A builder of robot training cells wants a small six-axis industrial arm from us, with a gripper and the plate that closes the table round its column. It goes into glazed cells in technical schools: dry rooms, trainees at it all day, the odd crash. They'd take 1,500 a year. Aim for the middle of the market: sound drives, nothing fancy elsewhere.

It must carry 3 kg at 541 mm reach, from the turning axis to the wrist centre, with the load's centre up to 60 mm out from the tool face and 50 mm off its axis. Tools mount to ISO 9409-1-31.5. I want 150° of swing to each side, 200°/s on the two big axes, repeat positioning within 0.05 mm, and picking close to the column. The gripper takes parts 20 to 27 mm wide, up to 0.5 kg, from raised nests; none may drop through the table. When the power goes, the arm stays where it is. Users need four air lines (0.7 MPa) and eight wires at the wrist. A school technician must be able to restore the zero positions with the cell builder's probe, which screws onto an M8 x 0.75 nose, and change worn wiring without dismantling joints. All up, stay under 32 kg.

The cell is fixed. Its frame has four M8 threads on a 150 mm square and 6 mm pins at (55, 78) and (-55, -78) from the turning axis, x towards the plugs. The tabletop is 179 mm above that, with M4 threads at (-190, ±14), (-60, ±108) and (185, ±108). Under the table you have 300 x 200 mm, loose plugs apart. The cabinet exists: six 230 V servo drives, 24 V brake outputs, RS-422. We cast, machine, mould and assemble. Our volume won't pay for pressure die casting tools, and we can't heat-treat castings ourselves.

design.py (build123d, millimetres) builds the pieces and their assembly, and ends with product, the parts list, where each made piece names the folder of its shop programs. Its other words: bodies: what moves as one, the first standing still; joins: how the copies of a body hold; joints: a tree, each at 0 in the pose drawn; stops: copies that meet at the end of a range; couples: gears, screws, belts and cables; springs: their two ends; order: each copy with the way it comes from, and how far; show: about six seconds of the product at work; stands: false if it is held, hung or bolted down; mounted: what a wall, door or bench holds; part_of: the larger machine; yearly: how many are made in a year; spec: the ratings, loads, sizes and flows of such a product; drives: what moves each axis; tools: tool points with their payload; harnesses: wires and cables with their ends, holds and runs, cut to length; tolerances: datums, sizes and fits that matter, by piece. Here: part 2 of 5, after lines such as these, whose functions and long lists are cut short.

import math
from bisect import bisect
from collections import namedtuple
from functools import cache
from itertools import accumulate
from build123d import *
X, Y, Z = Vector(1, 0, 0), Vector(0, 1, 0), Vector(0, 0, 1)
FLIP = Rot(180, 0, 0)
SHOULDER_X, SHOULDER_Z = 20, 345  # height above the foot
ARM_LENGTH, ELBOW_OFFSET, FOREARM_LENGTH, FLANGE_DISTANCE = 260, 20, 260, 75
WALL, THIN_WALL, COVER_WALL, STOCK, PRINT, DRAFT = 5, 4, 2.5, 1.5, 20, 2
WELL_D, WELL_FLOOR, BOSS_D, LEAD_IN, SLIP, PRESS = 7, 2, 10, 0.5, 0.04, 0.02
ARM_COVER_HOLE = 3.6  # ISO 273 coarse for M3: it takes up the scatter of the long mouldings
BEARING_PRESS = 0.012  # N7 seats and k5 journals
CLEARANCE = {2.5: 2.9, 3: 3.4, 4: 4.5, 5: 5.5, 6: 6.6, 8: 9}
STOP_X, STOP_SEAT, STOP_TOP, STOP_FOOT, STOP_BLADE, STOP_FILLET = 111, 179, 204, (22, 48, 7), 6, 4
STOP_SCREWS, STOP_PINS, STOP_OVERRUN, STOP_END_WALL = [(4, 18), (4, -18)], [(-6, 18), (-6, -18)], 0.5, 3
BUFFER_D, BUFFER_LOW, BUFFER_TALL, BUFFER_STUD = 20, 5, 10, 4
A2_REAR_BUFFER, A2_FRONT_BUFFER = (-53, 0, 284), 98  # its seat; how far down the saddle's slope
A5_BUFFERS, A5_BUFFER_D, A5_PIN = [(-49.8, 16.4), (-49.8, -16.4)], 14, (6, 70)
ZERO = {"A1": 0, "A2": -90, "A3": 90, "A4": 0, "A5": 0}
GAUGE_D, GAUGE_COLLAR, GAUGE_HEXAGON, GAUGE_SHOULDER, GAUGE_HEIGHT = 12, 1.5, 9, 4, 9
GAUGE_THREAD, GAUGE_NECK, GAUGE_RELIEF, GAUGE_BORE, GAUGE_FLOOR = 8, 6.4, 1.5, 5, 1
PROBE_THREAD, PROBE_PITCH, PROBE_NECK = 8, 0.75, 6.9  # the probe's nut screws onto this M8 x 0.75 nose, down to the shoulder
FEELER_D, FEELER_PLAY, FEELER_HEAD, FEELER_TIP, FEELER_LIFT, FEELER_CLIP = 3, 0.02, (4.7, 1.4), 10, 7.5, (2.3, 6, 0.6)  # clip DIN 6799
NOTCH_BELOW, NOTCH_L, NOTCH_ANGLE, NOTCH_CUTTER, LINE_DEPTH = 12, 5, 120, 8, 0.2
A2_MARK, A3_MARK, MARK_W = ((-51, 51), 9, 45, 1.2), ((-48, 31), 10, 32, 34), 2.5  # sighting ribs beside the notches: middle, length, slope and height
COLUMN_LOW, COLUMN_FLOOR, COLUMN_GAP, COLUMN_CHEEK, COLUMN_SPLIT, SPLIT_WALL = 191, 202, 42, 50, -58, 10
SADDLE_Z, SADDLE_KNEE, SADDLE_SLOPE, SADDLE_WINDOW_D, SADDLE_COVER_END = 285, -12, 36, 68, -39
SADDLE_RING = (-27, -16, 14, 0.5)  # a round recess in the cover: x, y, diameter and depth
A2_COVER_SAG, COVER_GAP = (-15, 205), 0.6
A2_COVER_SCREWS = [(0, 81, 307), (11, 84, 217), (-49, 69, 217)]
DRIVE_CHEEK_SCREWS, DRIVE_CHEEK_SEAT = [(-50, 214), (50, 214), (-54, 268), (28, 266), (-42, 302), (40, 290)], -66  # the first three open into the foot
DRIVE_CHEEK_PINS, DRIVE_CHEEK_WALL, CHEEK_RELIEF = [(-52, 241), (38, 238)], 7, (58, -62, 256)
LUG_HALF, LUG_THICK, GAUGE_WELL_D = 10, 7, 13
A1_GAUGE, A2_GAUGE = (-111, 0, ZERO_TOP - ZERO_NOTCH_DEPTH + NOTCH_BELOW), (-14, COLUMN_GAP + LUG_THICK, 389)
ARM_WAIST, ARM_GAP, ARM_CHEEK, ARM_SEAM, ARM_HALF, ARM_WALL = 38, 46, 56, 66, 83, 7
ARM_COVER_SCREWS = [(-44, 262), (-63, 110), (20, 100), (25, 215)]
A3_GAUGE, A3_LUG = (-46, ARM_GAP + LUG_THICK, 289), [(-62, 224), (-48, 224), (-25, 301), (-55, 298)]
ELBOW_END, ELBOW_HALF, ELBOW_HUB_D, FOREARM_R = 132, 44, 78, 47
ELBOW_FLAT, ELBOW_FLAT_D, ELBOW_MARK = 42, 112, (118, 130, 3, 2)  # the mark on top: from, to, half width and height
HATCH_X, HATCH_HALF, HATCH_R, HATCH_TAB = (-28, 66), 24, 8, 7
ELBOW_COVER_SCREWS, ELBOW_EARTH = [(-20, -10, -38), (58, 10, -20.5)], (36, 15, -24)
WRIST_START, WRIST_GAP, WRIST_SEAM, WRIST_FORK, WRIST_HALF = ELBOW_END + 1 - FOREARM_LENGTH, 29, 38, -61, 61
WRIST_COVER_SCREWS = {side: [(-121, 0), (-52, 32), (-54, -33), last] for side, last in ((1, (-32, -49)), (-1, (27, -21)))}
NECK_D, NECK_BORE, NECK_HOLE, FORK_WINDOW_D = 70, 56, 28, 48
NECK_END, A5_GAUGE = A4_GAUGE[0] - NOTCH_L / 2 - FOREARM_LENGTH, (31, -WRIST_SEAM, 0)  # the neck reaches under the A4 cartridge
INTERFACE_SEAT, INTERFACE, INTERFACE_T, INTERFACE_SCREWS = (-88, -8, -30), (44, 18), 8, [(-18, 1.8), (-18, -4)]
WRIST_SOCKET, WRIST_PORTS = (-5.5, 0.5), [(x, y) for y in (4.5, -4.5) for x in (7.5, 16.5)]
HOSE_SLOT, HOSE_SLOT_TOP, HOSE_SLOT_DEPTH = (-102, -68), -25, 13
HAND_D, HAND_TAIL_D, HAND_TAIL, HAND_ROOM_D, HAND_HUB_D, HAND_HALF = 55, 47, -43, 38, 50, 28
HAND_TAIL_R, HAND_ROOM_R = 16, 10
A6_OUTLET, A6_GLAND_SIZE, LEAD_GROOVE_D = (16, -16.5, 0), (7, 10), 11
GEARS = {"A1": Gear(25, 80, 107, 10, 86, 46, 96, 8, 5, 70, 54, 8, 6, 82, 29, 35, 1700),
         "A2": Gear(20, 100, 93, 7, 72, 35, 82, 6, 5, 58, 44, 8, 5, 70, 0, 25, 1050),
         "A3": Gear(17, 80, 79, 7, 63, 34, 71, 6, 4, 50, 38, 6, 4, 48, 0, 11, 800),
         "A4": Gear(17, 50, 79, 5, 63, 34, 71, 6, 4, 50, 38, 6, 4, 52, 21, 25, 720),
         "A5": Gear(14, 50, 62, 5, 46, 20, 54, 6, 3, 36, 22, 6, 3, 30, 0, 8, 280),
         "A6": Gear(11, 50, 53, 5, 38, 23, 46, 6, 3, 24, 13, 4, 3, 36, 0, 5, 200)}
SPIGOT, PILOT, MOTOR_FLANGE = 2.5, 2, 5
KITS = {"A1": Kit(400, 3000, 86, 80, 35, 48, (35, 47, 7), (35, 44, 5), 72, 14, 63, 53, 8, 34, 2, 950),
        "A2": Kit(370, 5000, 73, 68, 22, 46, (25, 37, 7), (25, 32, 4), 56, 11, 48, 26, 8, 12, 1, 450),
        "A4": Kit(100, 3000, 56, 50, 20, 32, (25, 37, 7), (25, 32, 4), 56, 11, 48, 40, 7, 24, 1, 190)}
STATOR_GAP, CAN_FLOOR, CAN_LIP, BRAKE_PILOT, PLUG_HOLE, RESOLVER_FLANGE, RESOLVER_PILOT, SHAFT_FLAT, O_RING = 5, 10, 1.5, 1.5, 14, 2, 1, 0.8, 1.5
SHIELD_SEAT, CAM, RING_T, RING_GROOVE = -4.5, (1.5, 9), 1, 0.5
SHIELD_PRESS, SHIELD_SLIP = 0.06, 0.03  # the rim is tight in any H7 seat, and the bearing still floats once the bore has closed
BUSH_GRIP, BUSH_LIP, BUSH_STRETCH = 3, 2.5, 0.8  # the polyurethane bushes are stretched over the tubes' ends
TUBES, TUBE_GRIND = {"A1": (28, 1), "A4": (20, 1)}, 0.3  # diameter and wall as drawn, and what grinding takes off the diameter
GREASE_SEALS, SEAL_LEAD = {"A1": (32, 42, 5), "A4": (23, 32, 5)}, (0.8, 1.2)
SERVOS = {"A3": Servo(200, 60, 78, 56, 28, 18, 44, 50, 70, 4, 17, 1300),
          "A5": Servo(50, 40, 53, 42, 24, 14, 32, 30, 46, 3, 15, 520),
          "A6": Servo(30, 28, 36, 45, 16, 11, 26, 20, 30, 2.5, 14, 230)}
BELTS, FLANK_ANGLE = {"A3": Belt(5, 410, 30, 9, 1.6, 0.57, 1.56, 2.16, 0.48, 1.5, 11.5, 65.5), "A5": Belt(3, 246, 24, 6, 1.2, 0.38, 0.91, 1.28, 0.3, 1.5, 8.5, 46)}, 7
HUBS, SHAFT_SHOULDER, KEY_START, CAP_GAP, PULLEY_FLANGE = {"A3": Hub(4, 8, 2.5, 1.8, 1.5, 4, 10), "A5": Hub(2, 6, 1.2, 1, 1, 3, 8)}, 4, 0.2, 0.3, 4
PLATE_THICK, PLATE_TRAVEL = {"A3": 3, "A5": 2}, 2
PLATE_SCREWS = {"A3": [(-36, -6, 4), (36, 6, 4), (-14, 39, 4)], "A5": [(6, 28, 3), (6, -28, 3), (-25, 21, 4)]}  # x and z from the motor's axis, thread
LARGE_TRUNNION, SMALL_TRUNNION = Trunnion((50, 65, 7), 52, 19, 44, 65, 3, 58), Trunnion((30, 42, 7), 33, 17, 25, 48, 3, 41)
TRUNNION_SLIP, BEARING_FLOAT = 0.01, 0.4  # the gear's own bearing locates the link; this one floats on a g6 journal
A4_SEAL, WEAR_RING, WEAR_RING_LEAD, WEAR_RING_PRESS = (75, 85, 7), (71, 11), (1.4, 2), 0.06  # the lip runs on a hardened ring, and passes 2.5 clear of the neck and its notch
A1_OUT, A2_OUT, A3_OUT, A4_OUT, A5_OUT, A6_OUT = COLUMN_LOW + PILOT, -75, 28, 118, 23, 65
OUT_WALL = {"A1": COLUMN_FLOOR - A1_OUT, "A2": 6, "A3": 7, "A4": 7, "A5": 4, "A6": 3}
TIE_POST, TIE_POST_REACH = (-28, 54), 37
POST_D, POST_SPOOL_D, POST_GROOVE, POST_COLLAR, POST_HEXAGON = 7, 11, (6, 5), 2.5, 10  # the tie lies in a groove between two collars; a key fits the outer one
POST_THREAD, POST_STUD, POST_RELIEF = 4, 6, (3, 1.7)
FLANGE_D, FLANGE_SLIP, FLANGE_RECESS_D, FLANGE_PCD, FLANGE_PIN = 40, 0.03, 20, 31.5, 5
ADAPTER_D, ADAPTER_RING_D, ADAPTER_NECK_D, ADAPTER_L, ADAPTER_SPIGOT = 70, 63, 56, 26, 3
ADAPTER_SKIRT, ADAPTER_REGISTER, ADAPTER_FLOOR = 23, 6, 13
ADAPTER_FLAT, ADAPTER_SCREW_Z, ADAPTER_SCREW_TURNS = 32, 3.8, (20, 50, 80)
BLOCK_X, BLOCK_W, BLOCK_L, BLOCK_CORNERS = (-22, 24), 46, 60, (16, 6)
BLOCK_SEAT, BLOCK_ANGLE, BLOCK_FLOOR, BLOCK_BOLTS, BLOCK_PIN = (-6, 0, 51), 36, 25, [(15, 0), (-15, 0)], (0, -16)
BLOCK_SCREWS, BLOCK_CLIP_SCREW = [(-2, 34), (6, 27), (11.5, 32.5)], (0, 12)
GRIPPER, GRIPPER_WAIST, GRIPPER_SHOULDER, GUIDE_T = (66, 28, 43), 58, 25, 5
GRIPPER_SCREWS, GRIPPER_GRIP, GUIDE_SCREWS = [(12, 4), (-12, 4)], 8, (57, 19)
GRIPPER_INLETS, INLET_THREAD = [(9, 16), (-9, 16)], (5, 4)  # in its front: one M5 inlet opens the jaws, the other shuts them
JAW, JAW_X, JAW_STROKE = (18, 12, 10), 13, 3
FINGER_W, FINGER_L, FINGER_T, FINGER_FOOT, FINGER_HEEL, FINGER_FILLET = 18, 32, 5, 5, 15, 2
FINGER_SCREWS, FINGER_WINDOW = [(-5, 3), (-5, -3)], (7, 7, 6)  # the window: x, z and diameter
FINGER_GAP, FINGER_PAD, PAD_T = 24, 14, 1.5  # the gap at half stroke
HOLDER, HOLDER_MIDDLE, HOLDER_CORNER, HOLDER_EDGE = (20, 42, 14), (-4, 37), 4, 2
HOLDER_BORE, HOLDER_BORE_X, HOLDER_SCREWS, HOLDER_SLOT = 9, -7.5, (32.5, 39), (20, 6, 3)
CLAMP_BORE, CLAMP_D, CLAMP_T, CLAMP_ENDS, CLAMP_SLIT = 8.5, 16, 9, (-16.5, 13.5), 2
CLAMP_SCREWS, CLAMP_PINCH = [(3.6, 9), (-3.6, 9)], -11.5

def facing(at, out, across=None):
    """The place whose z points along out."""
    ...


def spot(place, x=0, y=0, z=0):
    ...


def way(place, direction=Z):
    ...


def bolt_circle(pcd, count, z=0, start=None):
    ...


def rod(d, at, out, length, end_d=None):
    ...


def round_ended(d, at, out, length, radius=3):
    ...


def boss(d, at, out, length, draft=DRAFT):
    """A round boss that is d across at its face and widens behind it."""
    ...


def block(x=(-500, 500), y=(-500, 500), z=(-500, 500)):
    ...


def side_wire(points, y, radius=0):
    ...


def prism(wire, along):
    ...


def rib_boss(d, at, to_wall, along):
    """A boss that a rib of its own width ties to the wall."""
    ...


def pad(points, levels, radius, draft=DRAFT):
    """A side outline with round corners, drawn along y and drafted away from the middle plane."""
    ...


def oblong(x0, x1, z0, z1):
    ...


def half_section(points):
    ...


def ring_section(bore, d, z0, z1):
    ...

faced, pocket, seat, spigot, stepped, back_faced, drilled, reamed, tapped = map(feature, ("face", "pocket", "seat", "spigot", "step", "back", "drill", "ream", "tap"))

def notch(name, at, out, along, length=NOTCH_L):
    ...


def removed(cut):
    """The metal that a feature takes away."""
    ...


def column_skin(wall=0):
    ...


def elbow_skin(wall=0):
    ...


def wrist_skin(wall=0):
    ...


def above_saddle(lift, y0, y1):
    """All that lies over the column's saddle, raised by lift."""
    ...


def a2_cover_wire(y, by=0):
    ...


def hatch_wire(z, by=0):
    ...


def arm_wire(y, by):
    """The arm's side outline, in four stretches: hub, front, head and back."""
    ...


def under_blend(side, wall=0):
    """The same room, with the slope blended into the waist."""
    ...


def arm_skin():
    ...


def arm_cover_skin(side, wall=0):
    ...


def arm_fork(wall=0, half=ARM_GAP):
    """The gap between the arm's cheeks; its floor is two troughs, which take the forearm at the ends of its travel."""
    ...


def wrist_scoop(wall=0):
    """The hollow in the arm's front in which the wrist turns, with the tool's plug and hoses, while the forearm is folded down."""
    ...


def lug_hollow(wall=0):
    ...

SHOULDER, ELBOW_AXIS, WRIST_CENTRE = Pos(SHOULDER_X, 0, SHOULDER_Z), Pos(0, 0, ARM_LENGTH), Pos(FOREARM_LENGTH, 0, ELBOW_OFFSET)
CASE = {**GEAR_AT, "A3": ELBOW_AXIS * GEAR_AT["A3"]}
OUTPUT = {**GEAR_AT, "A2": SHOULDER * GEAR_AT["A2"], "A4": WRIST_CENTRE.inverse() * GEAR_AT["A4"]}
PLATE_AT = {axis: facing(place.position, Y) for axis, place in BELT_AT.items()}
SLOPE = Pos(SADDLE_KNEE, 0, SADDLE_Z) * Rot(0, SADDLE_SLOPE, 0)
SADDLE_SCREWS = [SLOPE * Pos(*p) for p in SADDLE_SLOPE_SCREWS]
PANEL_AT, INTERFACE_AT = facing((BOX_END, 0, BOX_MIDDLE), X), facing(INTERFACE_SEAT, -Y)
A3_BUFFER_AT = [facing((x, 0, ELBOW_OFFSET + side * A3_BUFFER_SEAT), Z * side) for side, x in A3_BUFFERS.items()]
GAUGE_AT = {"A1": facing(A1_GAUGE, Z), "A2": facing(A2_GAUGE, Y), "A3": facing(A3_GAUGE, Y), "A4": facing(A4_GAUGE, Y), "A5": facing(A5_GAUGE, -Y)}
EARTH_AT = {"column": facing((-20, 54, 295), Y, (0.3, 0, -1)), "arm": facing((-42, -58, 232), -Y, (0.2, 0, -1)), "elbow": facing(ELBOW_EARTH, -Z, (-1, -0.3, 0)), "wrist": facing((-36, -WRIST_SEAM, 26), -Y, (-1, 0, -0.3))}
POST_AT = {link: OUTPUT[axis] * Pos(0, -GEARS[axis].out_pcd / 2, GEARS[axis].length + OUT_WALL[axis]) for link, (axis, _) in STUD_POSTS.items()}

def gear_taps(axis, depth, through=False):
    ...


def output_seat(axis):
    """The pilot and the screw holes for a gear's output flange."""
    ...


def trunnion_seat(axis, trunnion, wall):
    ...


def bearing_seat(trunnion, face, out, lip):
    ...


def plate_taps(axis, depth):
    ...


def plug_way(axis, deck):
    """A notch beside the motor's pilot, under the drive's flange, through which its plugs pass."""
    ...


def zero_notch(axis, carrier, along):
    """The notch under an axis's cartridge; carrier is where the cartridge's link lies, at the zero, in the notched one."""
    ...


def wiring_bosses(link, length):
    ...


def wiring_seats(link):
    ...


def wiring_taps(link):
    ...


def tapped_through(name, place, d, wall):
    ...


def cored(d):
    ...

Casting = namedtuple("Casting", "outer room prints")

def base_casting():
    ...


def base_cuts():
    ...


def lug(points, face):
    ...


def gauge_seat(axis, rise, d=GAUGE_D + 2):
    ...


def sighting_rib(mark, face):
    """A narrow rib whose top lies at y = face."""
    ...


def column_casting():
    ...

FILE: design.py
def column_cuts():
    hub = SHOULDER.position
    return [faced("underside", Z * COLUMN_LOW, -Z, 196), *output_seat("A1"), pocket("cable way", Z * (COLUMN_FLOOR + 2), -Z, 40, 12, True), back_faced("output screw face", Z * COLUMN_FLOOR, -Z, 67, 3),
            faced("drive cheek face", (0, COLUMN_SPLIT, 295), -Y, 270), pocket("gear passage", hub - Y * (COLUMN_GAP - 0.5), -Y, GEARS["A2"].flange_d + 2, 18, True),
            *(tapped("drive cheek screws", (x, COLUMN_SPLIT, z), -Y, 6, *((17, True) if k < 3 else (11.5, False))) for k, (x, z) in enumerate(DRIVE_CHEEK_SCREWS)), *(reamed("dowels", (x, COLUMN_SPLIT, z), -Y, 5, 6) for x, z in DRIVE_CHEEK_PINS),
            pocket("trunnion face", hub + Y * COLUMN_CHEEK, Y, LARGE_TRUNNION.flange_d + 1, STOCK + 1), *trunnion_seat("A2", LARGE_TRUNNION, COLUMN_CHEEK - COLUMN_GAP),
            *(pocket("cover seats", p, Y, 13, STOCK + 1) for p in A2_COVER_SCREWS), *(tapped("cover screws", p, Y, 3, 6) for p in A2_COVER_SCREWS),
            *gauge_seat("A2", 30), *gauge_seat("A1", 8, GAUGE_WELL_D), *(tapped_through("saddle cover screws", p, 3, 9) for p in SADDLE_SCREWS), *wiring_seats("column"), *wiring_taps("column"),
            pocket("buffer seat", A2_REAR_BUFFER, Z, BUFFER_D + 3, BUFFER_LOW), *(tapped_through("buffer studs", p, 4, WALL) for p in (Pos(A2_REAR_BUFFER), SLOPE * Pos(A2_FRONT_BUFFER, 0)))]


@cache
def drive_cheek_casting():
    def side(lift, y):
        return Pos(0, COLUMN_SPLIT, COLUMN_LOW + lift) * Rot(-DRAFT, 0, 0) * block(z=(0, 300)) & block(y=(-200, y))
    rim = COLUMN_SPLIT + STOCK
    bosses = [boss(GEARS["A2"].out_d + 10, SHOULDER.position + Y * (A2_OUT + PILOT + STOCK), Y, 20),
              *(boss(17, (x, rim, z), Y, 30) for x, z in DRIVE_CHEEK_SCREWS), *(boss(13, (x, rim, z), Y, 30) for x, z in DRIVE_CHEEK_PINS)]
    return Casting(column_skin() & side(0, rim), (column_skin(DRIVE_CHEEK_WALL) & side(DRIVE_CHEEK_WALL, rim + 1)) - bosses, [])


def drive_cheek_cuts():
    g = GEARS["A2"]
    return [faced("joint face", (0, COLUMN_SPLIT, 295), Y, 270), pocket("gear room", SHOULDER.position + Y * (A2_OUT + PILOT), Y, g.body_d + 3, 16), *output_seat("A2"),
            pocket("relief for the arm's flare", CHEEK_RELIEF, Y, 22, 5),
            *(drilled("cheek screws", (x, COLUMN_SPLIT, z), Y, CLEARANCE[6], 10, True) for x, z in DRIVE_CHEEK_SCREWS), *(reamed("dowels", (x, COLUMN_SPLIT, z), Y, 5, 7) for x, z in DRIVE_CHEEK_PINS),
            *(pocket("cheek screw heads", (x, DRIVE_CHEEK_SEAT, z), -Y, 11, 22) for x, z in DRIVE_CHEEK_SCREWS),
            *(pocket("output screw heads", spot(OUTPUT["A2"] * p), -Y, 11, 8) for p in bolt_circle(g.out_pcd, g.out_count, g.length + OUT_WALL["A2"], 0))]


@cache
def arm_casting():
    elbow, motor, gear_seat = ELBOW_AXIS.position, PLATE_AT["A3"].position, spot(CASE["A3"], z=GEARS["A3"].flange_t).Y
    walls = [under_blend(1, WALL), under_blend(-1, WALL), arm_fork(WALL, ARM_GAP + WALL), wrist_scoop(ARM_WALL - 1), lug_hollow(WALL)]
    hubs = [rod(102, Y * -25, -Y, 12), rod(76, Y * (ARM_WAIST - 9), Y, 8), rod(86, elbow + Y * (gear_seat + STOCK), -Y, 8), rod(LARGE_TRUNNION.flange_d, elbow - Y * (ARM_CHEEK + STOCK), Y, 8)]
    bosses = [*(rod(BOSS_D, (x, side * (ARM_SEAM + STOCK), z), Y * -side, 18) for x, z in ARM_COVER_SCREWS for side in (1, -1)),
              *(rib_boss(BOSS_D - 1, motor + Vector(x, STOCK, z), Vector(x, 0, z) * 0.8, Y * -19) for x, z, _ in PLATE_SCREWS["A3"]), *wiring_bosses("arm", 10)]
    room = prism(arm_wire(-ARM_SEAM - PRINT, ARM_WALL), Y * 2 * (ARM_SEAM + PRINT))
    for solids in (*walls, hubs, bosses):
        room -= solids
    prints = [arm_fork() + lug_hollow(), wrist_scoop() & block((0, 60), (-34, 34)), rod(cored(KITS["A2"].can_d), Y * 0, -Y, ARM_WAIST + PRINT), rod(cored(59), Y * 0, Y, ARM_WAIST + PRINT),
              rod(cored(GEARS["A3"].body_d), elbow, Y, ARM_SEAM), rod(cored(LARGE_TRUNNION.step_d), elbow, -Y, ARM_SEAM),
              *(block((-85, 55), (side * (ARM_SEAM + STOCK), side * (ARM_SEAM + PRINT + 2)), (80, 320)) for side in (1, -1))]
    return Casting(arm_skin() + [lug(A3_LUG, A3_GAUGE[1]), sighting_rib(A2_MARK, ARM_WAIST + A2_MARK[3])], room, prints)


def arm_cuts():
    elbow, motor, g = ELBOW_AXIS.position, PLATE_AT["A3"].position, GEARS["A3"]
    gear_seat, can_seat = spot(CASE["A3"], z=g.flange_t), spot(CASE["A2"], z=-MOTOR_FLANGE)
    return [*(faced("cover rim", (-15, side * ARM_SEAM, 195), Y * side, 250) for side in (1, -1)),
            *(tapped("cover screws", (x, side * ARM_SEAM, z), Y * side, 3, 6) for x, z in ARM_COVER_SCREWS for side in (1, -1)),
            pocket("A2 drive seat", can_seat, -Y, GEARS["A2"].flange_d + 1, 4), seat("A2 motor pilot", can_seat + Y * 10.5, -Y, KITS["A2"].can_d, 10.5, True), *gear_taps("A2", 10.5, True), plug_way("A2", 10.5),
            drilled("tie post screw", (TIE_POST[0], -ARM_WAIST, TIE_POST[1]), -Y, CLEARANCE[3], WALL + 0.5, True),
            pocket("trunnion face", elbow - Y * ARM_CHEEK, -Y, LARGE_TRUNNION.flange_d + 1, STOCK + 1), *trunnion_seat("A3", LARGE_TRUNNION, ARM_CHEEK - ARM_GAP),
            *bearing_seat(LARGE_TRUNNION, ARM_WAIST, Y, 2.5), pocket("A3 gear seat", gear_seat, Y, g.flange_d + 1, 13),
            seat("A3 gear pilot", elbow + Y * (ARM_GAP - 0.5), Y, g.body_d, gear_seat.Y - ARM_GAP + 0.5, True), *gear_taps("A3", gear_seat.Y - ARM_GAP + 0.5, True),
            pocket("motor way", motor, Y, SERVOS["A3"].corner_d + 3, 10), *(pocket("motor plate seats", motor + Vector(x, 0, z), Y, 14.5, 10) for x, z, _ in PLATE_SCREWS["A3"]), *plate_taps("A3", {4: 14}),
            *gauge_seat("A3", 16), zero_notch("A2", SHOULDER.inverse(), (A2_GAUGE[0] - SHOULDER_X, 0, A2_GAUGE[2] - SHOULDER_Z)), *wiring_seats("arm"), *wiring_taps("arm")]


def hatch_tabs(foot=0):
    """The tabs in the hand hole, for the cover's screws and the earth screw; foot carries their roots down into the wall."""
    return [rib_boss(BOSS_D, Vector(p) - Z * (STOCK + foot), to_wall, Z * (HATCH_TAB + STOCK + foot)) for p, to_wall in zip((*ELBOW_COVER_SCREWS, ELBOW_EARTH), (X * -30, X * 14, Y * 24))]


@cache
def elbow_casting():
    axis, deck = Z * ELBOW_OFFSET, spot(CASE["A4"], z=-MOTOR_FLANGE).X
    hubs = [boss(ELBOW_HUB_D - 2, Y * side * ELBOW_HALF, Y * side, 26) for side in (1, -1)]
    inside = A3_OUT - OUT_WALL["A3"] - STOCK
    cup = facing(Y * 0, Y) * Solid.revolve(half_section([(0, inside), (54, inside), (75, A3_OUT - 1), (75, 50), (0, 50)]), 360, Axis.Z)
    room = (elbow_skin(THIN_WALL) & block(x=(-100, deck - 10))) - [cup, rod(74, Y * (9 - ELBOW_HALF), -Y, 15)] - hatch_tabs(10)
    prints = [rod(cored(KITS["A4"].can_d), axis + X * (deck - 12), X, 20), rod(cored(GEARS["A4"].flange_d + 1), axis + X * (deck + STOCK), X, 60), rod(104, axis + X * (ELBOW_END + 1), X, PRINT),
              rod(cored(59), Y * -20, -Y, 24 + PRINT), rod(cored(GEARS["A3"].body_d + 3), Y * (A3_OUT + PILOT + STOCK), Y, 12 + PRINT), prism(hatch_wire(-62), Z * 50) - cup - hatch_tabs()]
    start, end, half, high = ELBOW_MARK
    mark = pad(oblong(start, end, axis.Z + FOREARM_R - 4, axis.Z + FOREARM_R + high), (-half, 0, half), 1.5)
    land = boss(GAUGE_D, (A3_GAUGE[0], ELBOW_FLAT + 0.3, A3_GAUGE[2] - ARM_LENGTH), Y, 14, 8)
    return Casting(elbow_skin() + [*hubs, mark, land] + sighting_rib(A3_MARK, ELBOW_FLAT - 0.5), room, prints)


def elbow_cuts():
    axis, deck, (_, seal_d, seal_l) = Z * ELBOW_OFFSET, spot(CASE["A4"], z=-MOTOR_FLANGE), A4_SEAL
    return [*bearing_seat(LARGE_TRUNNION, ELBOW_HALF, -Y, 2.5), pocket("output screw face", Y * (A3_OUT - OUT_WALL["A3"]), -Y, 52, STOCK + 1),
            pocket("A3 gear room", Y * (A3_OUT + PILOT), Y, GEARS["A3"].body_d + 3, 15), *output_seat("A3"),
            faced("front", axis + X * ELBOW_END, X, 104), seat("A4 seal", axis + X * (ELBOW_END - seal_l), X, seal_d, seal_l), pocket("A4 gear room", deck, X, GEARS["A4"].flange_d + 1, ELBOW_END - deck.X - 5),
            seat("A4 motor pilot", deck - X * 10.5, X, KITS["A4"].can_d, 10.5, True), *gear_taps("A4", 10.5, True), plug_way("A4", 10.5), *gauge_seat("A4", 4),
            zero_notch("A3", ELBOW_AXIS.inverse(), (A3_GAUGE[0], 0, A3_GAUGE[2] - ARM_LENGTH)), tapped_through("tie post", POST_AT["Elbow"] * Pos(0, 0, -OUT_WALL["A3"]) * FLIP, POST_THREAD, OUT_WALL["A3"]),
            *(pocket("cover and earth seats", p, -Z, BOSS_D + 3, STOCK + 1) for p in (*ELBOW_COVER_SCREWS, ELBOW_EARTH)),
            *(tapped_through("cover screws", facing(p, -Z), 3, HATCH_TAB) for p in ELBOW_COVER_SCREWS), tapped_through("earth screw", EARTH_AT["elbow"], 4, HATCH_TAB),
            *(pocket("buffer seat", spot(p), way(p), BUFFER_D + 3, BUFFER_LOW) for p in A3_BUFFER_AT), *(tapped_through("buffer stud", p, 4, BUFFER_STUD) for p in A3_BUFFER_AT)]


@cache
def wrist_casting():
    out, motor, rim = A4_OUT - FOREARM_LENGTH, PLATE_AT["A5"].position, WRIST_SEAM + STOCK
    neck = rod(NECK_D + 2 * STOCK, X * (NECK_END - STOCK), X, WRIST_START - NECK_END + 3) - rod(cored(GEARS["A4"].body_d + 1), X * (out - PILOT - STOCK), -X, 40)
    outer = (wrist_skin() & block(y=(-rim, rim))) + neck
    bosses = [*(rod(BOSS_D - 1, motor + Vector(x, 0, z), -Y, {3: 15, 4: 24}[size]) for x, z, size in PLATE_SCREWS["A5"]),
              *(rod(BOSS_D, (WRIST_COVER_SCREWS[side][0][0], side * (rim + 1), 0), Y * -side, 13) for side in (1, -1)), rib_boss(BOSS_D - 3, spot(INTERFACE_AT, *INTERFACE_SCREWS[0]), Z * -22, Y * 9)]
    room = (wrist_skin(THIN_WALL) & block((WRIST_START + 6, WRIST_FORK - THIN_WALL), (-rim, WRIST_SEAM - WALL))) - bosses
    half, fork = SERVOS["A5"].square / 2 + 1, block((WRIST_FORK, 70), (-WRIST_GAP, WRIST_GAP), (-80, 62))
    prints = [fork.fillet(3, fork.edges().filter_by(Axis.Z)), rod(FORK_WINDOW_D, X * (WRIST_FORK + 2), -X, 8), rod(NECK_BORE, X * (out + OUT_WALL["A4"] + STOCK), X, 15),
              rod(cored(NECK_HOLE), X * (out - 10), X, 22), rod(106, X * (WRIST_START - STOCK), -X, WRIST_START - NECK_END + PRINT) - neck,
              prism(side_wire(oblong(motor.X - half - PLATE_TRAVEL, motor.X + half + 0.5, -half, half + 4), WRIST_SEAM - WALL - 1, 5), Y * (WALL + PRINT)) - bosses]
    return Casting(outer, room, prints)


def wrist_cuts():
    out, cheek = A4_OUT - FOREARM_LENGTH, WRIST_SEAM - WRIST_GAP
    return [*(faced("cover face", (-39, side * WRIST_SEAM, -8), Y * side, 200) for side in (1, -1)),
            *(tapped("cover screws", (x, side * WRIST_SEAM, z), Y * side, 3, 6) for side, screws in WRIST_COVER_SCREWS.items() for x, z in screws),
            seat("A5 gear pilot", Y * (WRIST_GAP - 0.5), Y, GEARS["A5"].body_d, cheek + 0.5, True), *gear_taps("A5", cheek + 0.5, True), *plate_taps("A5", {3: 11, 4: 19}),
            *trunnion_seat("A5", SMALL_TRUNNION, cheek), *(tapped_through("interface screws", INTERFACE_AT * Pos(*p), 3, 9) for p in INTERFACE_SCREWS),
            tapped_through("gauge thread", GAUGE_AT["A5"], GAUGE_THREAD, cheek), *wiring_taps("wrist"), *(reamed("buffer pins", (x, -WRIST_SEAM, z), -Y, A5_PIN[0], 2 * WRIST_SEAM + 2, True) for x, z in A5_BUFFERS),
            faced("neck", X * NECK_END, -X, 80), spigot("skirt", X * (WRIST_START - WEAR_RING[1]), -X, NECK_D, WRIST_START - WEAR_RING[1] - NECK_END),
            stepped("wear ring seat", X * WRIST_START, -X, WEAR_RING[0] + WEAR_RING_PRESS, WEAR_RING[1]), pocket("A4 gear room", X * (out - PILOT), -X, GEARS["A4"].body_d + 1, out - NECK_END), *output_seat("A4"),
            zero_notch("A4", Rot(ZERO["A4"] - 180, 0, 0) * WRIST_CENTRE.inverse(), X), tapped_through("tie post", POST_AT["Wrist"] * Pos(0, 0, -OUT_WALL["A4"]) * FLIP, POST_THREAD, OUT_WALL["A4"]),
            pocket("cable way", X * (out + OUT_WALL["A4"] + 2), -X, NECK_HOLE, 10, True), back_faced("output screw face", X * (out + OUT_WALL["A4"]), -X, 48, 3)]


@cache
def hand_casting():
    nose = spot(CASE["A6"], z=-MOTOR_FLANGE).X
    barrel = Face(side_wire([(0, HAND_TAIL), (HAND_TAIL_D / 2, HAND_TAIL + 1), (HAND_D / 2, 15), (HAND_D / 2, nose + 3), (0, nose + 3)], 0))
    barrel = barrel.fillet_2d(HAND_TAIL_R, [v for v in barrel.vertices() if v.X > 0 and v.Z < 20])
    outer = facing(X * 0, X) * Solid.revolve(barrel, 360, Axis.Z) + [boss(HAND_HUB_D - 1, -Y * HAND_HALF, -Y, 22), boss(43, Y * (A5_OUT + PILOT + 2), Y, 18)]
    return Casting(outer, round_ended(HAND_ROOM_D, X * (HAND_TAIL + 5), X, 85, HAND_ROOM_R), [rod(64, X * (nose + STOCK), X, PRINT), rod(cored(36), Y * 0, -Y, HAND_HALF + PRINT)])


def hand_cuts():
    nose = spot(CASE["A6"], z=-MOTOR_FLANGE)
    return [faced("gear side", Y * (A5_OUT + PILOT), Y, 100), *output_seat("A5"), *bearing_seat(SMALL_TRUNNION, HAND_HALF, -Y, 16), pocket("output screw face", Y * (A5_OUT - OUT_WALL["A5"]), -Y, 30, 8),
            faced("nose", nose, X, 64), seat("motor plate pilot", nose - X * 3, X, HAND_ROOM_D + 2, 3), pocket("lead groove", A6_OUTLET, X, LEAD_GROOVE_D, nose.X - A6_OUTLET[0] + 1), *gear_taps("A6", 7), zero_notch("A5", Location(), X)]


def machined(casting, cuts):
    with BuildPart() as piece:
        add(casting.outer)
        add(casting.room, mode=Mode.SUBTRACT)
        for core in casting.prints:
            add(core, mode=Mode.SUBTRACT)
        for kinds in (["face", "step"], ["pocket", "spigot"], ["seat", "back", "notch"], ["drill", "ream", "tap"]):
            if metal := [removed(cut) for cut in cuts if cut.kind in kinds]:
                add(metal, mode=Mode.SUBTRACT)
    return piece.part


def make_base():
    return machined(base_casting(), base_cuts())


def make_column():
    return machined(column_casting(), column_cuts())


def make_drive_cheek():
    return machined(drive_cheek_casting(), drive_cheek_cuts())


def make_upper_arm():
    return machined(arm_casting(), arm_cuts())


def make_elbow_housing():
    return machined(elbow_casting(), elbow_cuts())


def make_wrist_housing():
    return machined(wrist_casting(), wrist_cuts())


def make_wrist_body():
    return machined(hand_casting(), hand_cuts())


# ======== Moulded covers: a body, the room inside it, and the screws, which sit in wells

Cover = namedtuple("Cover", "outer room screws out hole", defaults=[CLEARANCE[3]])


def well_bosses(cover):
    return [boss(WELL_D + 3, at, -cover.out, 25, 1) for at in cover.screws]


def wells(cover):
    profile = [(0, 0), (cover.hole, 0), (cover.hole, WELL_FLOOR), (WELL_D - 0.5, WELL_FLOOR), (WELL_D + 0.5, 30), (0, 30)]
    return [facing(at, cover.out) * Solid.revolve(half_section(profile), 360, Axis.Z) for at in cover.screws]


def moulded(cover):
    with BuildPart() as piece:
        add(cover.outer)
        add(cover.room - well_bosses(cover), mode=Mode.SUBTRACT)
        add(wells(cover), mode=Mode.SUBTRACT)
    return piece.part


def a2_cover():
    edge = Solid.make_loft([a2_cover_wire(60, -0.4), a2_cover_wire(100, 0.6)], ruled=True)
    return Cover(column_skin() & edge, column_skin(COVER_WALL), [Vector(p) for p in A2_COVER_SCREWS], Y)


def arm_cover(side):
    return Cover(arm_cover_skin(side), arm_cover_skin(side, COVER_WALL), [Vector(x, side * ARM_SEAM, z) for x, z in ARM_COVER_SCREWS], Y * side, ARM_COVER_HOLE)


def wrist_cover(side):
    def half(start, y):
        return prism(Wire.make_polygon([(start, side * y, -90), (start + 1, side * (y + 30), -90), (70, side * (y + 30), -90), (70, side * y, -90)]), Z * 180)
    room = wrist_skin(COVER_WALL) & half(WRIST_START + COVER_WALL, WRIST_SEAM - 1)
    if side < 0:
        room += pad(oblong(*HOSE_SLOT, -60, HOSE_SLOT_TOP), (1 - WRIST_SEAM, -WRIST_SEAM - HOSE_SLOT_DEPTH), 2, 5)
    return Cover(wrist_skin() & half(WRIST_START, WRIST_SEAM), room, [Vector(x, side * WRIST_SEAM, z) for x, z in WRIST_COVER_SCREWS[side]], Y * side)


def elbow_cover():
    edge = Solid.make_loft([hatch_wire(-15, COVER_GAP - 0.3), hatch_wire(-55, COVER_GAP + 0.4)], ruled=True)
    return Cover(elbow_skin() & edge, elbow_skin(COVER_WALL), [Vector(p) for p in ELBOW_COVER_SCREWS], -Z)


def a1_cover_cuts():
    return [drilled("screws and buffer", spot(p, z=COVER_WALL), way(p), d, COVER_WALL + 1, True) for p, d in [*((p, CLEARANCE[3]) for p in SADDLE_SCREWS), (SLOPE * Pos(A2_FRONT_BUFFER, 0), BUFFER_D + 3)]]


def make_a1_cover(holes=True):
    half, (x, y, d, depth) = COLUMN_GAP - COVER_GAP, SADDLE_RING
    with BuildPart() as cover:
        add(above_saddle(0, -half, half))
        add(above_saddle(COVER_WALL, -COLUMN_GAP, COLUMN_GAP), mode=Mode.SUBTRACT)
        add(column_skin(), mode=Mode.INTERSECT)
        split(bisect_by=Plane.YZ.offset(SADDLE_COVER_END))
        add(rod(d, (x, y, SADDLE_Z + COVER_WALL - depth), Z, 2 * depth, d + depth), mode=Mode.SUBTRACT)
        if holes:
            add([removed(cut) for cut in a1_cover_cuts()], mode=Mode.SUBTRACT)
    return cover.part

def make_a2_cover():
    return moulded(a2_cover())


def make_a3_cover():
    return moulded(arm_cover(1))


def make_arm_cable_cover():
    return moulded(arm_cover(-1))


def make_elbow_cover():
    return moulded(elbow_cover())


def make_a5_cover():
    return moulded(wrist_cover(1))


def make_wrist_cable_cover():
    return moulded(wrist_cover(-1))


# ======== Turned pieces. A profile goes out along the lower end, up the outside and back down the bore

def can_length(axis):
    return STATOR_GAP + KITS[axis].stator_l + CAN_FLOOR


def kit_length(axis):
    return can_length(axis) + KITS[axis].brake_l + KITS[axis].resolver_l


def o_ring_groove(axis):
    """The step round a gear's spigot in which an O-ring closes the grease room"""
    d, floor = GEARS[axis].spigot_d, -0.8 * O_RING
    return [(d + 4, 0), (d + 4, floor), (d, floor)]


def can_profile(axis):
    g, k, end, lip_d = GEARS[axis], KITS[axis], -can_length(axis), KITS[axis].bearing[1] - 4
    floor, bearing_d, d = end + CAN_FLOOR, k.bearing[1] - BEARING_PRESS, k.can_d - SLIP
    return [(bearing_d, end, 0.3), (d, end, LEAD_IN), (d, -MOTOR_FLANGE), (g.flange_d, -MOTOR_FLANGE, LEAD_IN), (g.flange_d, 0, LEAD_IN), *o_ring_groove(axis),
            (g.spigot_d, SHIELD_SEAT), (k.stator_d, SHIELD_SEAT, 0.3), (k.stator_d, floor), (lip_d, floor), (lip_d, floor - CAN_LIP), (bearing_d, floor - CAN_LIP)]


def shield_diameters(axis):
    return KITS[axis].front_bearing[1] + SHIELD_SLIP, GEARS[axis].spigot_d + SHIELD_PRESS


def shield_profile(axis):
    """It is pressed into the motor housing, behind the gear's spigot."""
    (bore, d), face = shield_diameters(axis), -SPIGOT - 0.2
    return [(bore, SHIELD_SEAT), (d, SHIELD_SEAT, 0.3), (d, face), (bore + 6, face), (bore + 6, CAM[0], 0.3), (bore, CAM[0], 0.3)]


def stator_socket(axis):
    return facing((KITS[axis].stator_d / 2, 0, 4.6 - STATOR_GAP - KITS[axis].stator_l), X)


def can_cuts(axis):
    g, k = GEARS[axis], KITS[axis]
    return [*(drilled("gear screws", spot(p), Z, CLEARANCE[g.screw], MOTOR_FLANGE + 0.2, True) for p in bolt_circle(g.pcd, g.count)),
            *(tapped("brake screws", spot(p), -Z, 3, 5.8) for p in bolt_circle(k.brake_pcd, 3, -can_length(axis))),
            pocket("plug window", spot(stator_socket(axis), z=-1.5), X, PLUG_HOLE, 5)]


def turned(profile, cuts=()):
    with BuildPart() as piece:
        revolve(half_section(profile), Axis.Z)
        for cut in cuts:
            add(removed(cut), mode=Mode.SUBTRACT)
    return piece.part


def make_motor_housing(axis):
    return turned(can_profile(axis), can_cuts(axis))


def make_bearing_shield(axis):
    return turned(shield_profile(axis))


def shaft_end(axis):
    """A hollow shaft runs through its resolver; a solid one ends inside it."""
    return (0 if GEARS[axis].bore else 1.5) - kit_length(axis)


def shaft_journals(axis):
    """Diameter, from and to of the ground seats: resolver; brake disc and rear bearing; front bearing and cam; on a hollow shaft, the seal's track."""
    k, d, top = KITS[axis], GEARS[axis].shaft + BEARING_PRESS, CAM[1] + RING_T + 2
    step = RESOLVER_PILOT / 2 - can_length(axis) - k.brake_l
    track = [(GREASE_SEALS[axis][0], top, cup_floor(axis) - 1)] if axis in GREASE_SEALS else []
    return [(k.tail_d + PRESS, shaft_end(axis), step), (d, step, CAN_FLOOR - CAN_LIP - can_length(axis)), (d, CAM[0] - k.front_bearing[2], top), *track]


def shaft_profile(axis, stock=0):
    g, ((tail, end, step), (d, _, rear), (_, front, top), *track) = GEARS[axis], shaft_journals(axis)
    lead = (0.3,) if g.bore else ()
    nose = [p for seal, _, tip in track for p in ((seal + stock, top), (seal + stock, tip - SEAL_LEAD[1] * (1 + stock / SEAL_LEAD[0])), (seal - SEAL_LEAD[0], tip), (g.bore, tip))]
    return [(g.bore, end, *lead), (tail + stock, end, 0.3 + stock / 2), (tail + stock, step), (d + stock, step), (d + stock, rear), (g.shaft + 2, rear), (g.shaft + 2, -STATOR_GAP), (g.shaft + 3, -STATOR_GAP), (g.shaft + 3, front),
            (d + stock, front), (d + stock, top, LEAD_IN + stock / 2), *(nose or [(0, top)])]


def shaft_grooves(axis):
    """Where the grooves of the retaining rings begin: behind the rear bearing and before the cam."""
    return [BRAKE_PILOT - can_length(axis) - RING_T, CAM[1]]


def shaft_flats(axis):
    """From and to: one flat drives the cam; the brake disc slides on the other."""
    return [(CAM[0] + 0.5, CAM[1] + 4), (-kit_length(axis) - 1, -can_length(axis) - 0.5)]


def make_rotor_shaft(axis):
    d = GEARS[axis].shaft
    with BuildPart() as shaft:
        revolve(half_section(shaft_profile(axis)), Axis.Z)
        for z in shaft_grooves(axis):
            revolve(ring_section(d - 2 * RING_GROOVE, d + 1, z, z + RING_T), Axis.Z, mode=Mode.SUBTRACT)
        for span in shaft_flats(axis):
            add(block(x=(d / 2 - SHAFT_FLAT, 50), z=span), mode=Mode.SUBTRACT)
    return shaft.part


def trunnion_profile(t):
    journal, width = t.bearing[0] - TRUNNION_SLIP, t.bearing[2] + BEARING_FLOAT
    return [(t.bore, -t.length, 1), (journal, -t.length, LEAD_IN), (journal, width - t.length), (t.step_d - SLIP, width - t.length), (t.step_d - SLIP, 0), (t.flange_d, 0), (t.flange_d, t.flange_t, LEAD_IN), (t.bore, t.flange_t, 2)]


def trunnion_cuts(t):
    return [drilled("screw holes", spot(p), Z, CLEARANCE[3], t.flange_t + 0.2, True) for p in bolt_circle(t.pcd, 4, t.flange_t, 0)]


def make_trunnion(t):
    return turned(trunnion_profile(t), trunnion_cuts(t))


def wear_ring_profile(stock=0):
    (bore, length), d, (drop, lead) = WEAR_RING, A4_SEAL[0], WEAR_RING_LEAD
    return [(bore - stock, 0), (d - drop, 0), (d + stock, lead * (1 + stock / drop)), (d + stock, length), (bore - stock, length, LEAD_IN + stock / 2)]


def make_wear_ring():
    return turned(wear_ring_profile())


def pulley_d(axis):
    b = BELTS[axis]
    return round(b.teeth * b.pitch / math.pi - 2 * b.line, 2)


def pulley_profile(axis):
    b, bore, d = BELTS[axis], GEARS[axis].shaft, pulley_d(axis)
    return [(bore, 0, 0.3), (d + PULLEY_FLANGE, 0, 0.3), (d + PULLEY_FLANGE, b.rim, 0.3), (d, b.rim), (d, b.pulley_l), (bore, b.pulley_l, 0.3)]


def htd_flank(axis, offset=0):
    """Half an HTD groove that lies along x, moved into the groove by offset: the root's centre, both ends of the straight flank, the tip radius's centre and its end on the rim."""
    b, rim, along = BELTS[axis], pulley_d(axis) / 2, X.rotate(Axis.Z, FLANK_ANGLE)
    root, across = X * (rim - b.groove_depth + b.root_r), Z.cross(along)
    start = root + across * (b.root_r + b.tip_r)
    tip = start + along * (math.sqrt((rim - b.tip_r) ** 2 - start.dot(across) ** 2) - start.dot(along))
    return root, root + across * (b.root_r - offset), tip - across * (b.tip_r + offset), tip, tip.normalized() * (rim + offset)


def htd_groove(axis):
    b, (root, low, high, tip, rim) = BELTS[axis], htd_flank(axis)
    half = [Edge.make_tangent_arc(root - X * b.root_r, Y, low), Edge.make_line(low, high), Edge.make_tangent_arc(high, high - low, rim), *Wire.make_polygon([rim, rim + X, X * (rim.X + 1)], close=False).edges()]
    return Face(Wire([*half, *(edge.mirror(Plane.XZ) for edge in half)]))


def keyway_top(axis):
    return GEARS[axis].shaft / 2 + HUBS[axis].in_hub


def make_pulley(axis):
    b, groove = BELTS[axis], htd_groove(axis)
    with BuildPart() as pulley:
        revolve(half_section(pulley_profile(axis)), Axis.Z)
        with BuildSketch(Plane.XY.offset(b.rim)), PolarLocations(0, b.teeth, 180 / b.teeth):
            add(groove)
        extrude(amount=b.pulley_l, mode=Mode.SUBTRACT)
        with BuildSketch():
            Rectangle(keyway_top(axis), HUBS[axis].key, align=(Align.MIN, Align.CENTER))
        extrude(amount=b.pulley_l, mode=Mode.SUBTRACT)
    return pulley.part


def pulley_seat(axis):
    """How far the motor shaft's shoulder stands from the motor's face."""
    return BELTS[axis].low - PLATE_AT[axis].position.Y


def stub_l(axis):
    """How far both shafts reach into their pulleys."""
    return SERVOS[axis].shaft_l - pulley_seat(axis)


def cap_profile(axis):
    h, d, pilot = HUBS[axis], pulley_d(axis) + PULLEY_FLANGE, stub_l(axis) + CAP_GAP - BELTS[axis].pulley_l
    return [(CLEARANCE[h.screw], pilot), (GEARS[axis].shaft - SLIP, pilot, 0.3), (GEARS[axis].shaft - SLIP, 0), (d, 0, 0.3), (d, h.cap_t), (CLEARANCE[h.screw], h.cap_t)]


def sink_d(screw):
    return round(2.24 * screw + 0.04, 1)  # ISO 10642


def make_pulley_cap(axis):
    h = HUBS[axis]
    with BuildPart() as cap:
        revolve(half_section(cap_profile(axis)), Axis.Z)
        with Locations((0, 0, h.cap_t)):
            CounterSinkHole(CLEARANCE[h.screw] / 2, sink_d(h.screw) / 2, counter_sink_angle=90)
    return cap.part


def post_groove(reach):
    """Diameter, from and to."""
    return POST_GROOVE[0], reach - POST_GROOVE[1] / 2, reach + POST_GROOVE[1] / 2


def post_profile(reach, stud):
    _, low, high = post_groove(reach)
    foot = [(0, -POST_STUD), (POST_THREAD, -POST_STUD, LEAD_IN), (POST_THREAD, 0)] if stud else [(0, 0)]
    return [*foot, (POST_D, 0, 0.3), (POST_D, low - POST_COLLAR), (POST_SPOOL_D, low - POST_COLLAR, 1), (POST_SPOOL_D, high + POST_COLLAR, 0.8), (0, high + POST_COLLAR)]


POST_TAP = tapped("post screw", Z * 0, -Z, 3, 7)


def hexagon_waste(across_flats, z0, z1):
    """What is milled off a round head to leave a hexagon."""
    with BuildSketch(Plane.XY.offset(z0), mode=Mode.PRIVATE) as waste:
        Circle(across_flats)
        RegularPolygon(across_flats / 2, 6, major_radius=False, mode=Mode.SUBTRACT)
    return Solid.extrude(waste.sketch.face(), Z * (z1 - z0))


def make_tie_post(reach, stud=True):
    waist, low, high = post_groove(reach)
    with BuildPart() as post:
        revolve(half_section(post_profile(reach, stud)), Axis.Z)
        revolve(ring_section(waist, POST_SPOOL_D + 1, low, high), Axis.Z, mode=Mode.SUBTRACT)
        add(hexagon_waste(POST_HEXAGON, reach, high + POST_COLLAR), mode=Mode.SUBTRACT)
        if stud:
            revolve(ring_section(POST_RELIEF[0], POST_D, -POST_RELIEF[1], 0), Axis.Z, mode=Mode.SUBTRACT)
        else:
            add(removed(POST_TAP), mode=Mode.SUBTRACT)
    return post.part


def a6_plate_profile():
    """It closes the gear's grease room; the motor's flange is set on it with face sealant"""
    g, pilot = GEARS["A6"], HAND_ROOM_D + 2 - SLIP
    return [(SERVOS["A6"].pilot_d, -MOTOR_FLANGE - PILOT, 0.3), (pilot, -MOTOR_FLANGE - PILOT, LEAD_IN), (pilot, -MOTOR_FLANGE), (HAND_D, -MOTOR_FLANGE, 0.3), (HAND_D, 0, 1),
            *o_ring_groove("A6"), (g.spigot_d, -SPIGOT - 0.2), (SERVOS["A6"].pilot_d, -SPIGOT - 0.2)]


def a6_plate_cuts():
    g, motor = GEARS["A6"], bolt_circle(SERVOS["A6"].pcd, 4, -MOTOR_FLANGE - 0.2)
    return [*(drilled("gear screws", spot(p), Z, CLEARANCE[g.screw], MOTOR_FLANGE + 0.2, True) for p in bolt_circle(g.pcd, g.count)),
            *(pocket("motor screw heads", spot(p), Z, 5.8, 3) for p in motor), *(drilled("motor screws", spot(p), Z, CLEARANCE[2.5], 2, True) for p in motor)]


def make_a6_motor_plate():
    return turned(a6_plate_profile(), a6_plate_cuts())


FLANGE_T = FLANGE_DISTANCE - A6_OUT
FLANGE_PROFILE = [(0, 0), (GEARS["A6"].out_d, 0), (GEARS["A6"].out_d, -PILOT, 0.3), (FLANGE_D - FLANGE_SLIP, -PILOT, LEAD_IN), (FLANGE_D - FLANGE_SLIP, FLANGE_T, LEAD_IN), (FLANGE_RECESS_D, FLANGE_T, LEAD_IN), (FLANGE_RECESS_D, OUT_WALL["A6"]), (0, OUT_WALL["A6"])]


def flange_cuts():
    pin, *threads = bolt_circle(FLANGE_PCD, 8, FLANGE_T, 0)
    return [*(tapped("tool screws", spot(p), Z, 5, FLANGE_T + PILOT + 0.2, True) for p in threads), reamed("tool pin", spot(pin), Z, FLANGE_PIN, 6),
            *(drilled("output screws", spot(p), Z, CLEARANCE[3], OUT_WALL["A6"] + 0.2, True) for p in bolt_circle(GEARS["A6"].out_pcd, 4, OUT_WALL["A6"], 0)),
            notch("A6 zero line", (FLANGE_D / 2 - LINE_DEPTH, 0, NOTCH_L / 2 - PILOT), X, Z)]


def make_tool_flange():
    return turned(FLANGE_PROFILE, flange_cuts())


GAUGE_PROFILE = [(FEELER_D, -LUG_THICK), (GAUGE_THREAD, -LUG_THICK, LEAD_IN), (GAUGE_THREAD, 0), (GAUGE_D, 0), (GAUGE_D, GAUGE_SHOULDER, 1.2), (PROBE_THREAD, GAUGE_SHOULDER),
                 (PROBE_THREAD, GAUGE_HEIGHT, LEAD_IN), (GAUGE_BORE, GAUGE_HEIGHT), (GAUGE_BORE, GAUGE_FLOOR), (FEELER_D, GAUGE_FLOOR)]
FEELER_PROFILE = [(0, -FEELER_TIP), (FEELER_D - FEELER_PLAY, -FEELER_TIP, 1.3), (FEELER_D - FEELER_PLAY, FEELER_LIFT), (FEELER_HEAD[0], FEELER_LIFT), (FEELER_HEAD[0], FEELER_LIFT + FEELER_HEAD[1], 0.3), (0, FEELER_LIFT + FEELER_HEAD[1])]
FEELER_GROOVE, FEELER_SPRING_L = -LUG_THICK - FEELER_CLIP[2], FEELER_LIFT - GAUGE_FLOOR


def make_gauge_cartridge():
    with BuildPart() as gauge:
        revolve(half_section(GAUGE_PROFILE), Axis.Z)
        for neck, z in ((GAUGE_NECK, -GAUGE_RELIEF), (PROBE_NECK, GAUGE_SHOULDER)):
            revolve(ring_section(neck, GAUGE_D, z, z + GAUGE_RELIEF), Axis.Z, mode=Mode.SUBTRACT)
        add(hexagon_waste(GAUGE_HEXAGON, GAUGE_COLLAR, GAUGE_HEIGHT), mode=Mode.SUBTRACT)
    return gauge.part


def make_feeler_pin():
    with BuildPart() as pin:
        revolve(half_section(FEELER_PROFILE), Axis.Z)
        revolve(ring_section(*FEELER_CLIP[:2], FEELER_GROOVE, FEELER_GROOVE + FEELER_CLIP[2] + 0.1), Axis.Z, mode=Mode.SUBTRACT)
    return pin.part


def make_ring(bore, d, length):
    return turned([(bore, 0), (d, 0), (d, length), (bore, length)])


def tube_ends(axis):
    return -kit_length(axis) - 1 - BUSH_GRIP, GEARS[axis].length + BUSH_GRIP


def tube_d(axis):
    return TUBES[axis][0] - TUBE_GRIND


def make_cable_tube(axis):
    d, wall = TUBES[axis]
    with BuildPart() as tube:
        revolve(ring_section(d - 2 * wall, tube_d(axis), *tube_ends(axis)), Axis.Z)
    return tube.part


ADAPTER_PROFILE = [(0, 0), (FLANGE_D, 0), (FLANGE_D, -ADAPTER_REGISTER), (FLANGE_D + 2, -ADAPTER_REGISTER - 2), (FLANGE_D + 2, -ADAPTER_SKIRT, LEAD_IN), (ADAPTER_NECK_D, -ADAPTER_SKIRT, 1),
                   (ADAPTER_NECK_D, 8), (ADAPTER_RING_D, 10), (ADAPTER_RING_D, 16), (ADAPTER_D, 18), (ADAPTER_D, ADAPTER_L, 3),
                   (FLANGE_RECESS_D - SLIP, ADAPTER_L), (FLANGE_RECESS_D - SLIP, ADAPTER_L + ADAPTER_SPIGOT, LEAD_IN), (0, ADAPTER_L + ADAPTER_SPIGOT)]
TOOL_SCREWS = bolt_circle(FLANGE_PCD, 4, ADAPTER_FLOOR)
ADAPTER_SCREWS = [Rot(0, 0, turn + half) * facing((ADAPTER_NECK_D / 2, 0, ADAPTER_SCREW_Z), X) for half in (0, 180) for turn in ADAPTER_SCREW_TURNS]  # they close the threads for hose clips


def adapter_cuts():
    return [*(pocket("screw heads", spot(p), Z, 10, ADAPTER_L - ADAPTER_FLOOR) for p in TOOL_SCREWS), *(drilled("tool screws", spot(p), Z, CLEARANCE[5], ADAPTER_FLOOR + 0.2, True) for p in TOOL_SCREWS),
            reamed("tool pin", (-FLANGE_PCD / 2, 0, 0), -Z, FLANGE_PIN, 6.5), reamed("block pin", (*BLOCK_PIN, ADAPTER_L), Z, FLANGE_PIN, 6.5), *(tapped("block bolts", (*p, ADAPTER_L), Z, 5, 11.5) for p in BLOCK_BOLTS),
            faced("flat", (ADAPTER_FLAT, 0, ADAPTER_L), X, 50), *(tapped("clip threads", spot(p), way(p), 3, 5) for p in ADAPTER_SCREWS),
            notch("A6 zero line", (ADAPTER_NECK_D / 2 - LINE_DEPTH, 0, NOTCH_L / 2 - ADAPTER_SKIRT), X, Z)]


def make_tool_adapter():
    return turned(ADAPTER_PROFILE, adapter_cuts())


# ======== Milled pieces

GRIPPER_AT = Pos(BLOCK_SEAT) * Rot(0, BLOCK_ANGLE, 0) * Rot(0, 0, 90)
BLOCK_NOSE = GRIPPER_AT * facing(Y * GRIPPER[1] / 2, Y)  # flush with the gripper's front
GRIPPER_SCREWS_AT = [GRIPPER_AT * Pos(*p, -GRIPPER_GRIP) * FLIP for p in GRIPPER_SCREWS]
*BLOCK_SCREWS_AT, BLOCK_CLIP_AT = [facing((x, BLOCK_W / 2, z), Y) for x, z in (*BLOCK_SCREWS, BLOCK_CLIP_SCREW)]  # they too close threads for hose clips


def angle_block_cuts():
    return [seat("adapter pilot", Z * (ADAPTER_SPIGOT + 0.5), -Z, FLANGE_RECESS_D, ADAPTER_SPIGOT + 0.5), *(drilled("block bolts", (*p, 0), -Z, CLEARANCE[5], BLOCK_FLOOR + 1, True) for p in BLOCK_BOLTS),
            reamed("dowel", (*BLOCK_PIN, 0), -Z, FLANGE_PIN, 6), *(pocket("bolt heads", (*p, BLOCK_FLOOR), Z, 10, BLOCK_L - BLOCK_FLOOR) for p in BLOCK_BOLTS),
            *(drilled("gripper screws", spot(GRIPPER_AT, *p), way(GRIPPER_AT), CLEARANCE[4], GRIPPER_GRIP + 0.5, True) for p in GRIPPER_SCREWS),
            *(pocket("gripper screw heads", spot(p), way(p), 9, 24) for p in GRIPPER_SCREWS_AT),
            *(tapped("clip threads", spot(p), Y, 3, 5) for p in BLOCK_SCREWS_AT), tapped("clip threads", spot(BLOCK_CLIP_AT), Y, 4, 7.5)]


def angle_block_section():
    with BuildSketch(mode=Mode.PRIVATE) as section:
        Polygon(*oblong(*BLOCK_X, -BLOCK_W / 2, BLOCK_W / 2), align=None)
        for end, radius in zip((0, -1), BLOCK_CORNERS):
            fillet(section.vertices().group_by(Axis.X)[end], radius)
    return section.sketch


def make_angle_block():
    with BuildPart() as angle:
        extrude(angle_block_section(), BLOCK_L)
        split(bisect_by=Plane(GRIPPER_AT), keep=Keep.BOTTOM)
        split(bisect_by=Plane(BLOCK_NOSE), keep=Keep.BOTTOM)
        for cut in angle_block_cuts():
            add(removed(cut), mode=Mode.SUBTRACT)
    return angle.part


PAD_X, PAD_Z, FINGER_TOE = FINGER_GAP / 2 + PAD_T - JAW_X, FINGER_L - FINGER_PAD, -JAW[0] / 2 - 0.5
FINGER_OUTLINE = [(FINGER_TOE, 0), (FINGER_HEEL, 0), (FINGER_HEEL, FINGER_FOOT), (PAD_X + FINGER_T + 1.5, PAD_Z + 2), (PAD_X + FINGER_T, FINGER_L - 3), (PAD_X + FINGER_T / 2, FINGER_L),
                  (PAD_X, FINGER_L), (PAD_X, FINGER_FOOT), (FINGER_TOE, FINGER_FOOT)]


def finger_cuts():
    x, z, d = FINGER_WINDOW
    return [*(drilled("jaw screws", (*p, 0), -Z, CLEARANCE[3], FINGER_FOOT + 0.2, True) for p in FINGER_SCREWS), drilled("window", (x, FINGER_W / 2, z), Y, d, FINGER_W + 0.2, True)]


def make_finger():
    with BuildPart() as finger:
        with BuildSketch(Plane.XZ) as side:
            Polygon(*FINGER_OUTLINE, align=None)
            fillet(side.vertices().sort_by_distance((PAD_X, FINGER_FOOT, 0))[0], FINGER_FILLET)
        extrude(amount=FINGER_W / 2, both=True)
        for cut in finger_cuts():
            add(removed(cut), mode=Mode.SUBTRACT)
    return finger.part


HOLDER_AT = facing(X * GRIPPER[0] / 2, X)
CLAMP_AT = facing((HOLDER_BORE_X, HOLDER_MIDDLE[1] + HOLDER[1] / 2, HOLDER[2] / 2), Y, Z)
PINCH_AT = facing((HOLDER[2] / 2, CLAMP_PINCH, CLAMP_T / 2), X)


def hose_guide_cuts():
    floor = HOLDER[2] - HOLDER_SLOT[2]
    return [*(drilled("guide screws", (0, y, floor), Z, CLEARANCE[3], floor + 0.2, True) for y in HOLDER_SCREWS), drilled("hose way", spot(CLAMP_AT), Y, HOLDER_BORE, HOLDER[1] + 0.2, True),
            *(tapped("clamp screws", spot(CLAMP_AT, *p), Y, 3, 8) for p in CLAMP_SCREWS)]


def hose_guide_section():
    with BuildSketch(mode=Mode.PRIVATE) as section, Locations(HOLDER_MIDDLE):
        RectangleRounded(*HOLDER[:2], HOLDER_CORNER)
    return section.sketch


def make_hose_guide():
    long, wide, deep = HOLDER_SLOT
    with BuildPart() as guide:
        extrude(hose_guide_section(), HOLDER[2])
        fillet(guide.edges().filter_by(Axis.Z, reverse=True), HOLDER_EDGE)
        with BuildSketch(Plane.XY.offset(HOLDER[2])), Locations((0, HOLDER_MIDDLE[1])):
            SlotOverall(long, wide, rotation=90)
        extrude(amount=-deep, mode=Mode.SUBTRACT)
        add([removed(cut) for cut in hose_guide_cuts()], mode=Mode.SUBTRACT)
    return guide.part


def hose_clamp_cuts():
    ear = HOLDER[2] / 2
    return [drilled("hose seat", Z * 0, -Z, CLAMP_BORE, CLAMP_T + 0.2, True), *(drilled("clamp screws", (*p, 0), -Z, CLEARANCE[3], CLAMP_T + 0.2, True) for p in CLAMP_SCREWS),
            drilled("pinch screw", spot(PINCH_AT), X, CLEARANCE[3], ear - 0.5, True), tapped("pinch screw", spot(PINCH_AT, z=-2 * ear), -X, 3, ear, True)]


def hose_clamp_section():
    with BuildSketch(mode=Mode.PRIVATE) as section:
        with Locations((0, sum(CLAMP_ENDS) / 2)):
            RectangleRounded(HOLDER[2], CLAMP_ENDS[1] - CLAMP_ENDS[0], 2)
        Circle(CLAMP_D / 2)
        fillet([v for v in section.vertices() if abs(v.Y) > 1 and Vector(v).length < CLAMP_D / 2 + 0.1], 4)
    return section.sketch


def make_hose_clamp():
    with BuildPart() as clamp:
        extrude(hose_clamp_section(), CLAMP_T)
        add(block((-CLAMP_SLIT / 2, CLAMP_SLIT / 2), (CLAMP_ENDS[0], 0)), mode=Mode.SUBTRACT)
        for cut in hose_clamp_cuts():
            add(removed(cut), mode=Mode.SUBTRACT)
    return clamp.part


def interface_cuts():
    return [*(tapped("socket and air ports", (*p, INTERFACE_T), Z, d, INTERFACE_T + 0.2, True) for p, d in ((WRIST_SOCKET, 12), *((p, INLET_THREAD[0]) for p in WRIST_PORTS))),
            *(drilled("screws", (*p, INTERFACE_T), Z, CLEARANCE[3], INTERFACE_T + 0.2, True) for p in INTERFACE_SCREWS)]


def interface_section():
    with BuildSketch(mode=Mode.PRIVATE) as section:
        RectangleRounded(*INTERFACE, 2)
    return section.sketch


def make_interface_plate():
    with BuildPart() as plate:
        extrude(interface_section(), INTERFACE_T)
        add([removed(cut) for cut in interface_cuts()], mode=Mode.SUBTRACT)
    return plate.part


STOP_HALF = [(STOP_FOOT[1] / 2, 0), (STOP_FOOT[1] / 2, STOP_FOOT[2]), (STOP_BLADE / 2, STOP_FOOT[2]), (STOP_BLADE / 2, STOP_TOP - STOP_SEAT)]
STOP_OUTLINE = STOP_HALF + [(-y, z) for y, z in STOP_HALF[::-1]]
SLEEVE_LOW = STOP_FOOT[2] + STOP_FILLET


def stop_cuts():
    return [*(drilled("screws", (*p, STOP_FOOT[2]), Z, CLEARANCE[6], STOP_FOOT[2] + 0.2, True) for p in STOP_SCREWS), *(reamed("dowels", (*p, STOP_FOOT[2]), Z, 5, STOP_FOOT[2] + 0.2, True) for p in STOP_PINS)]
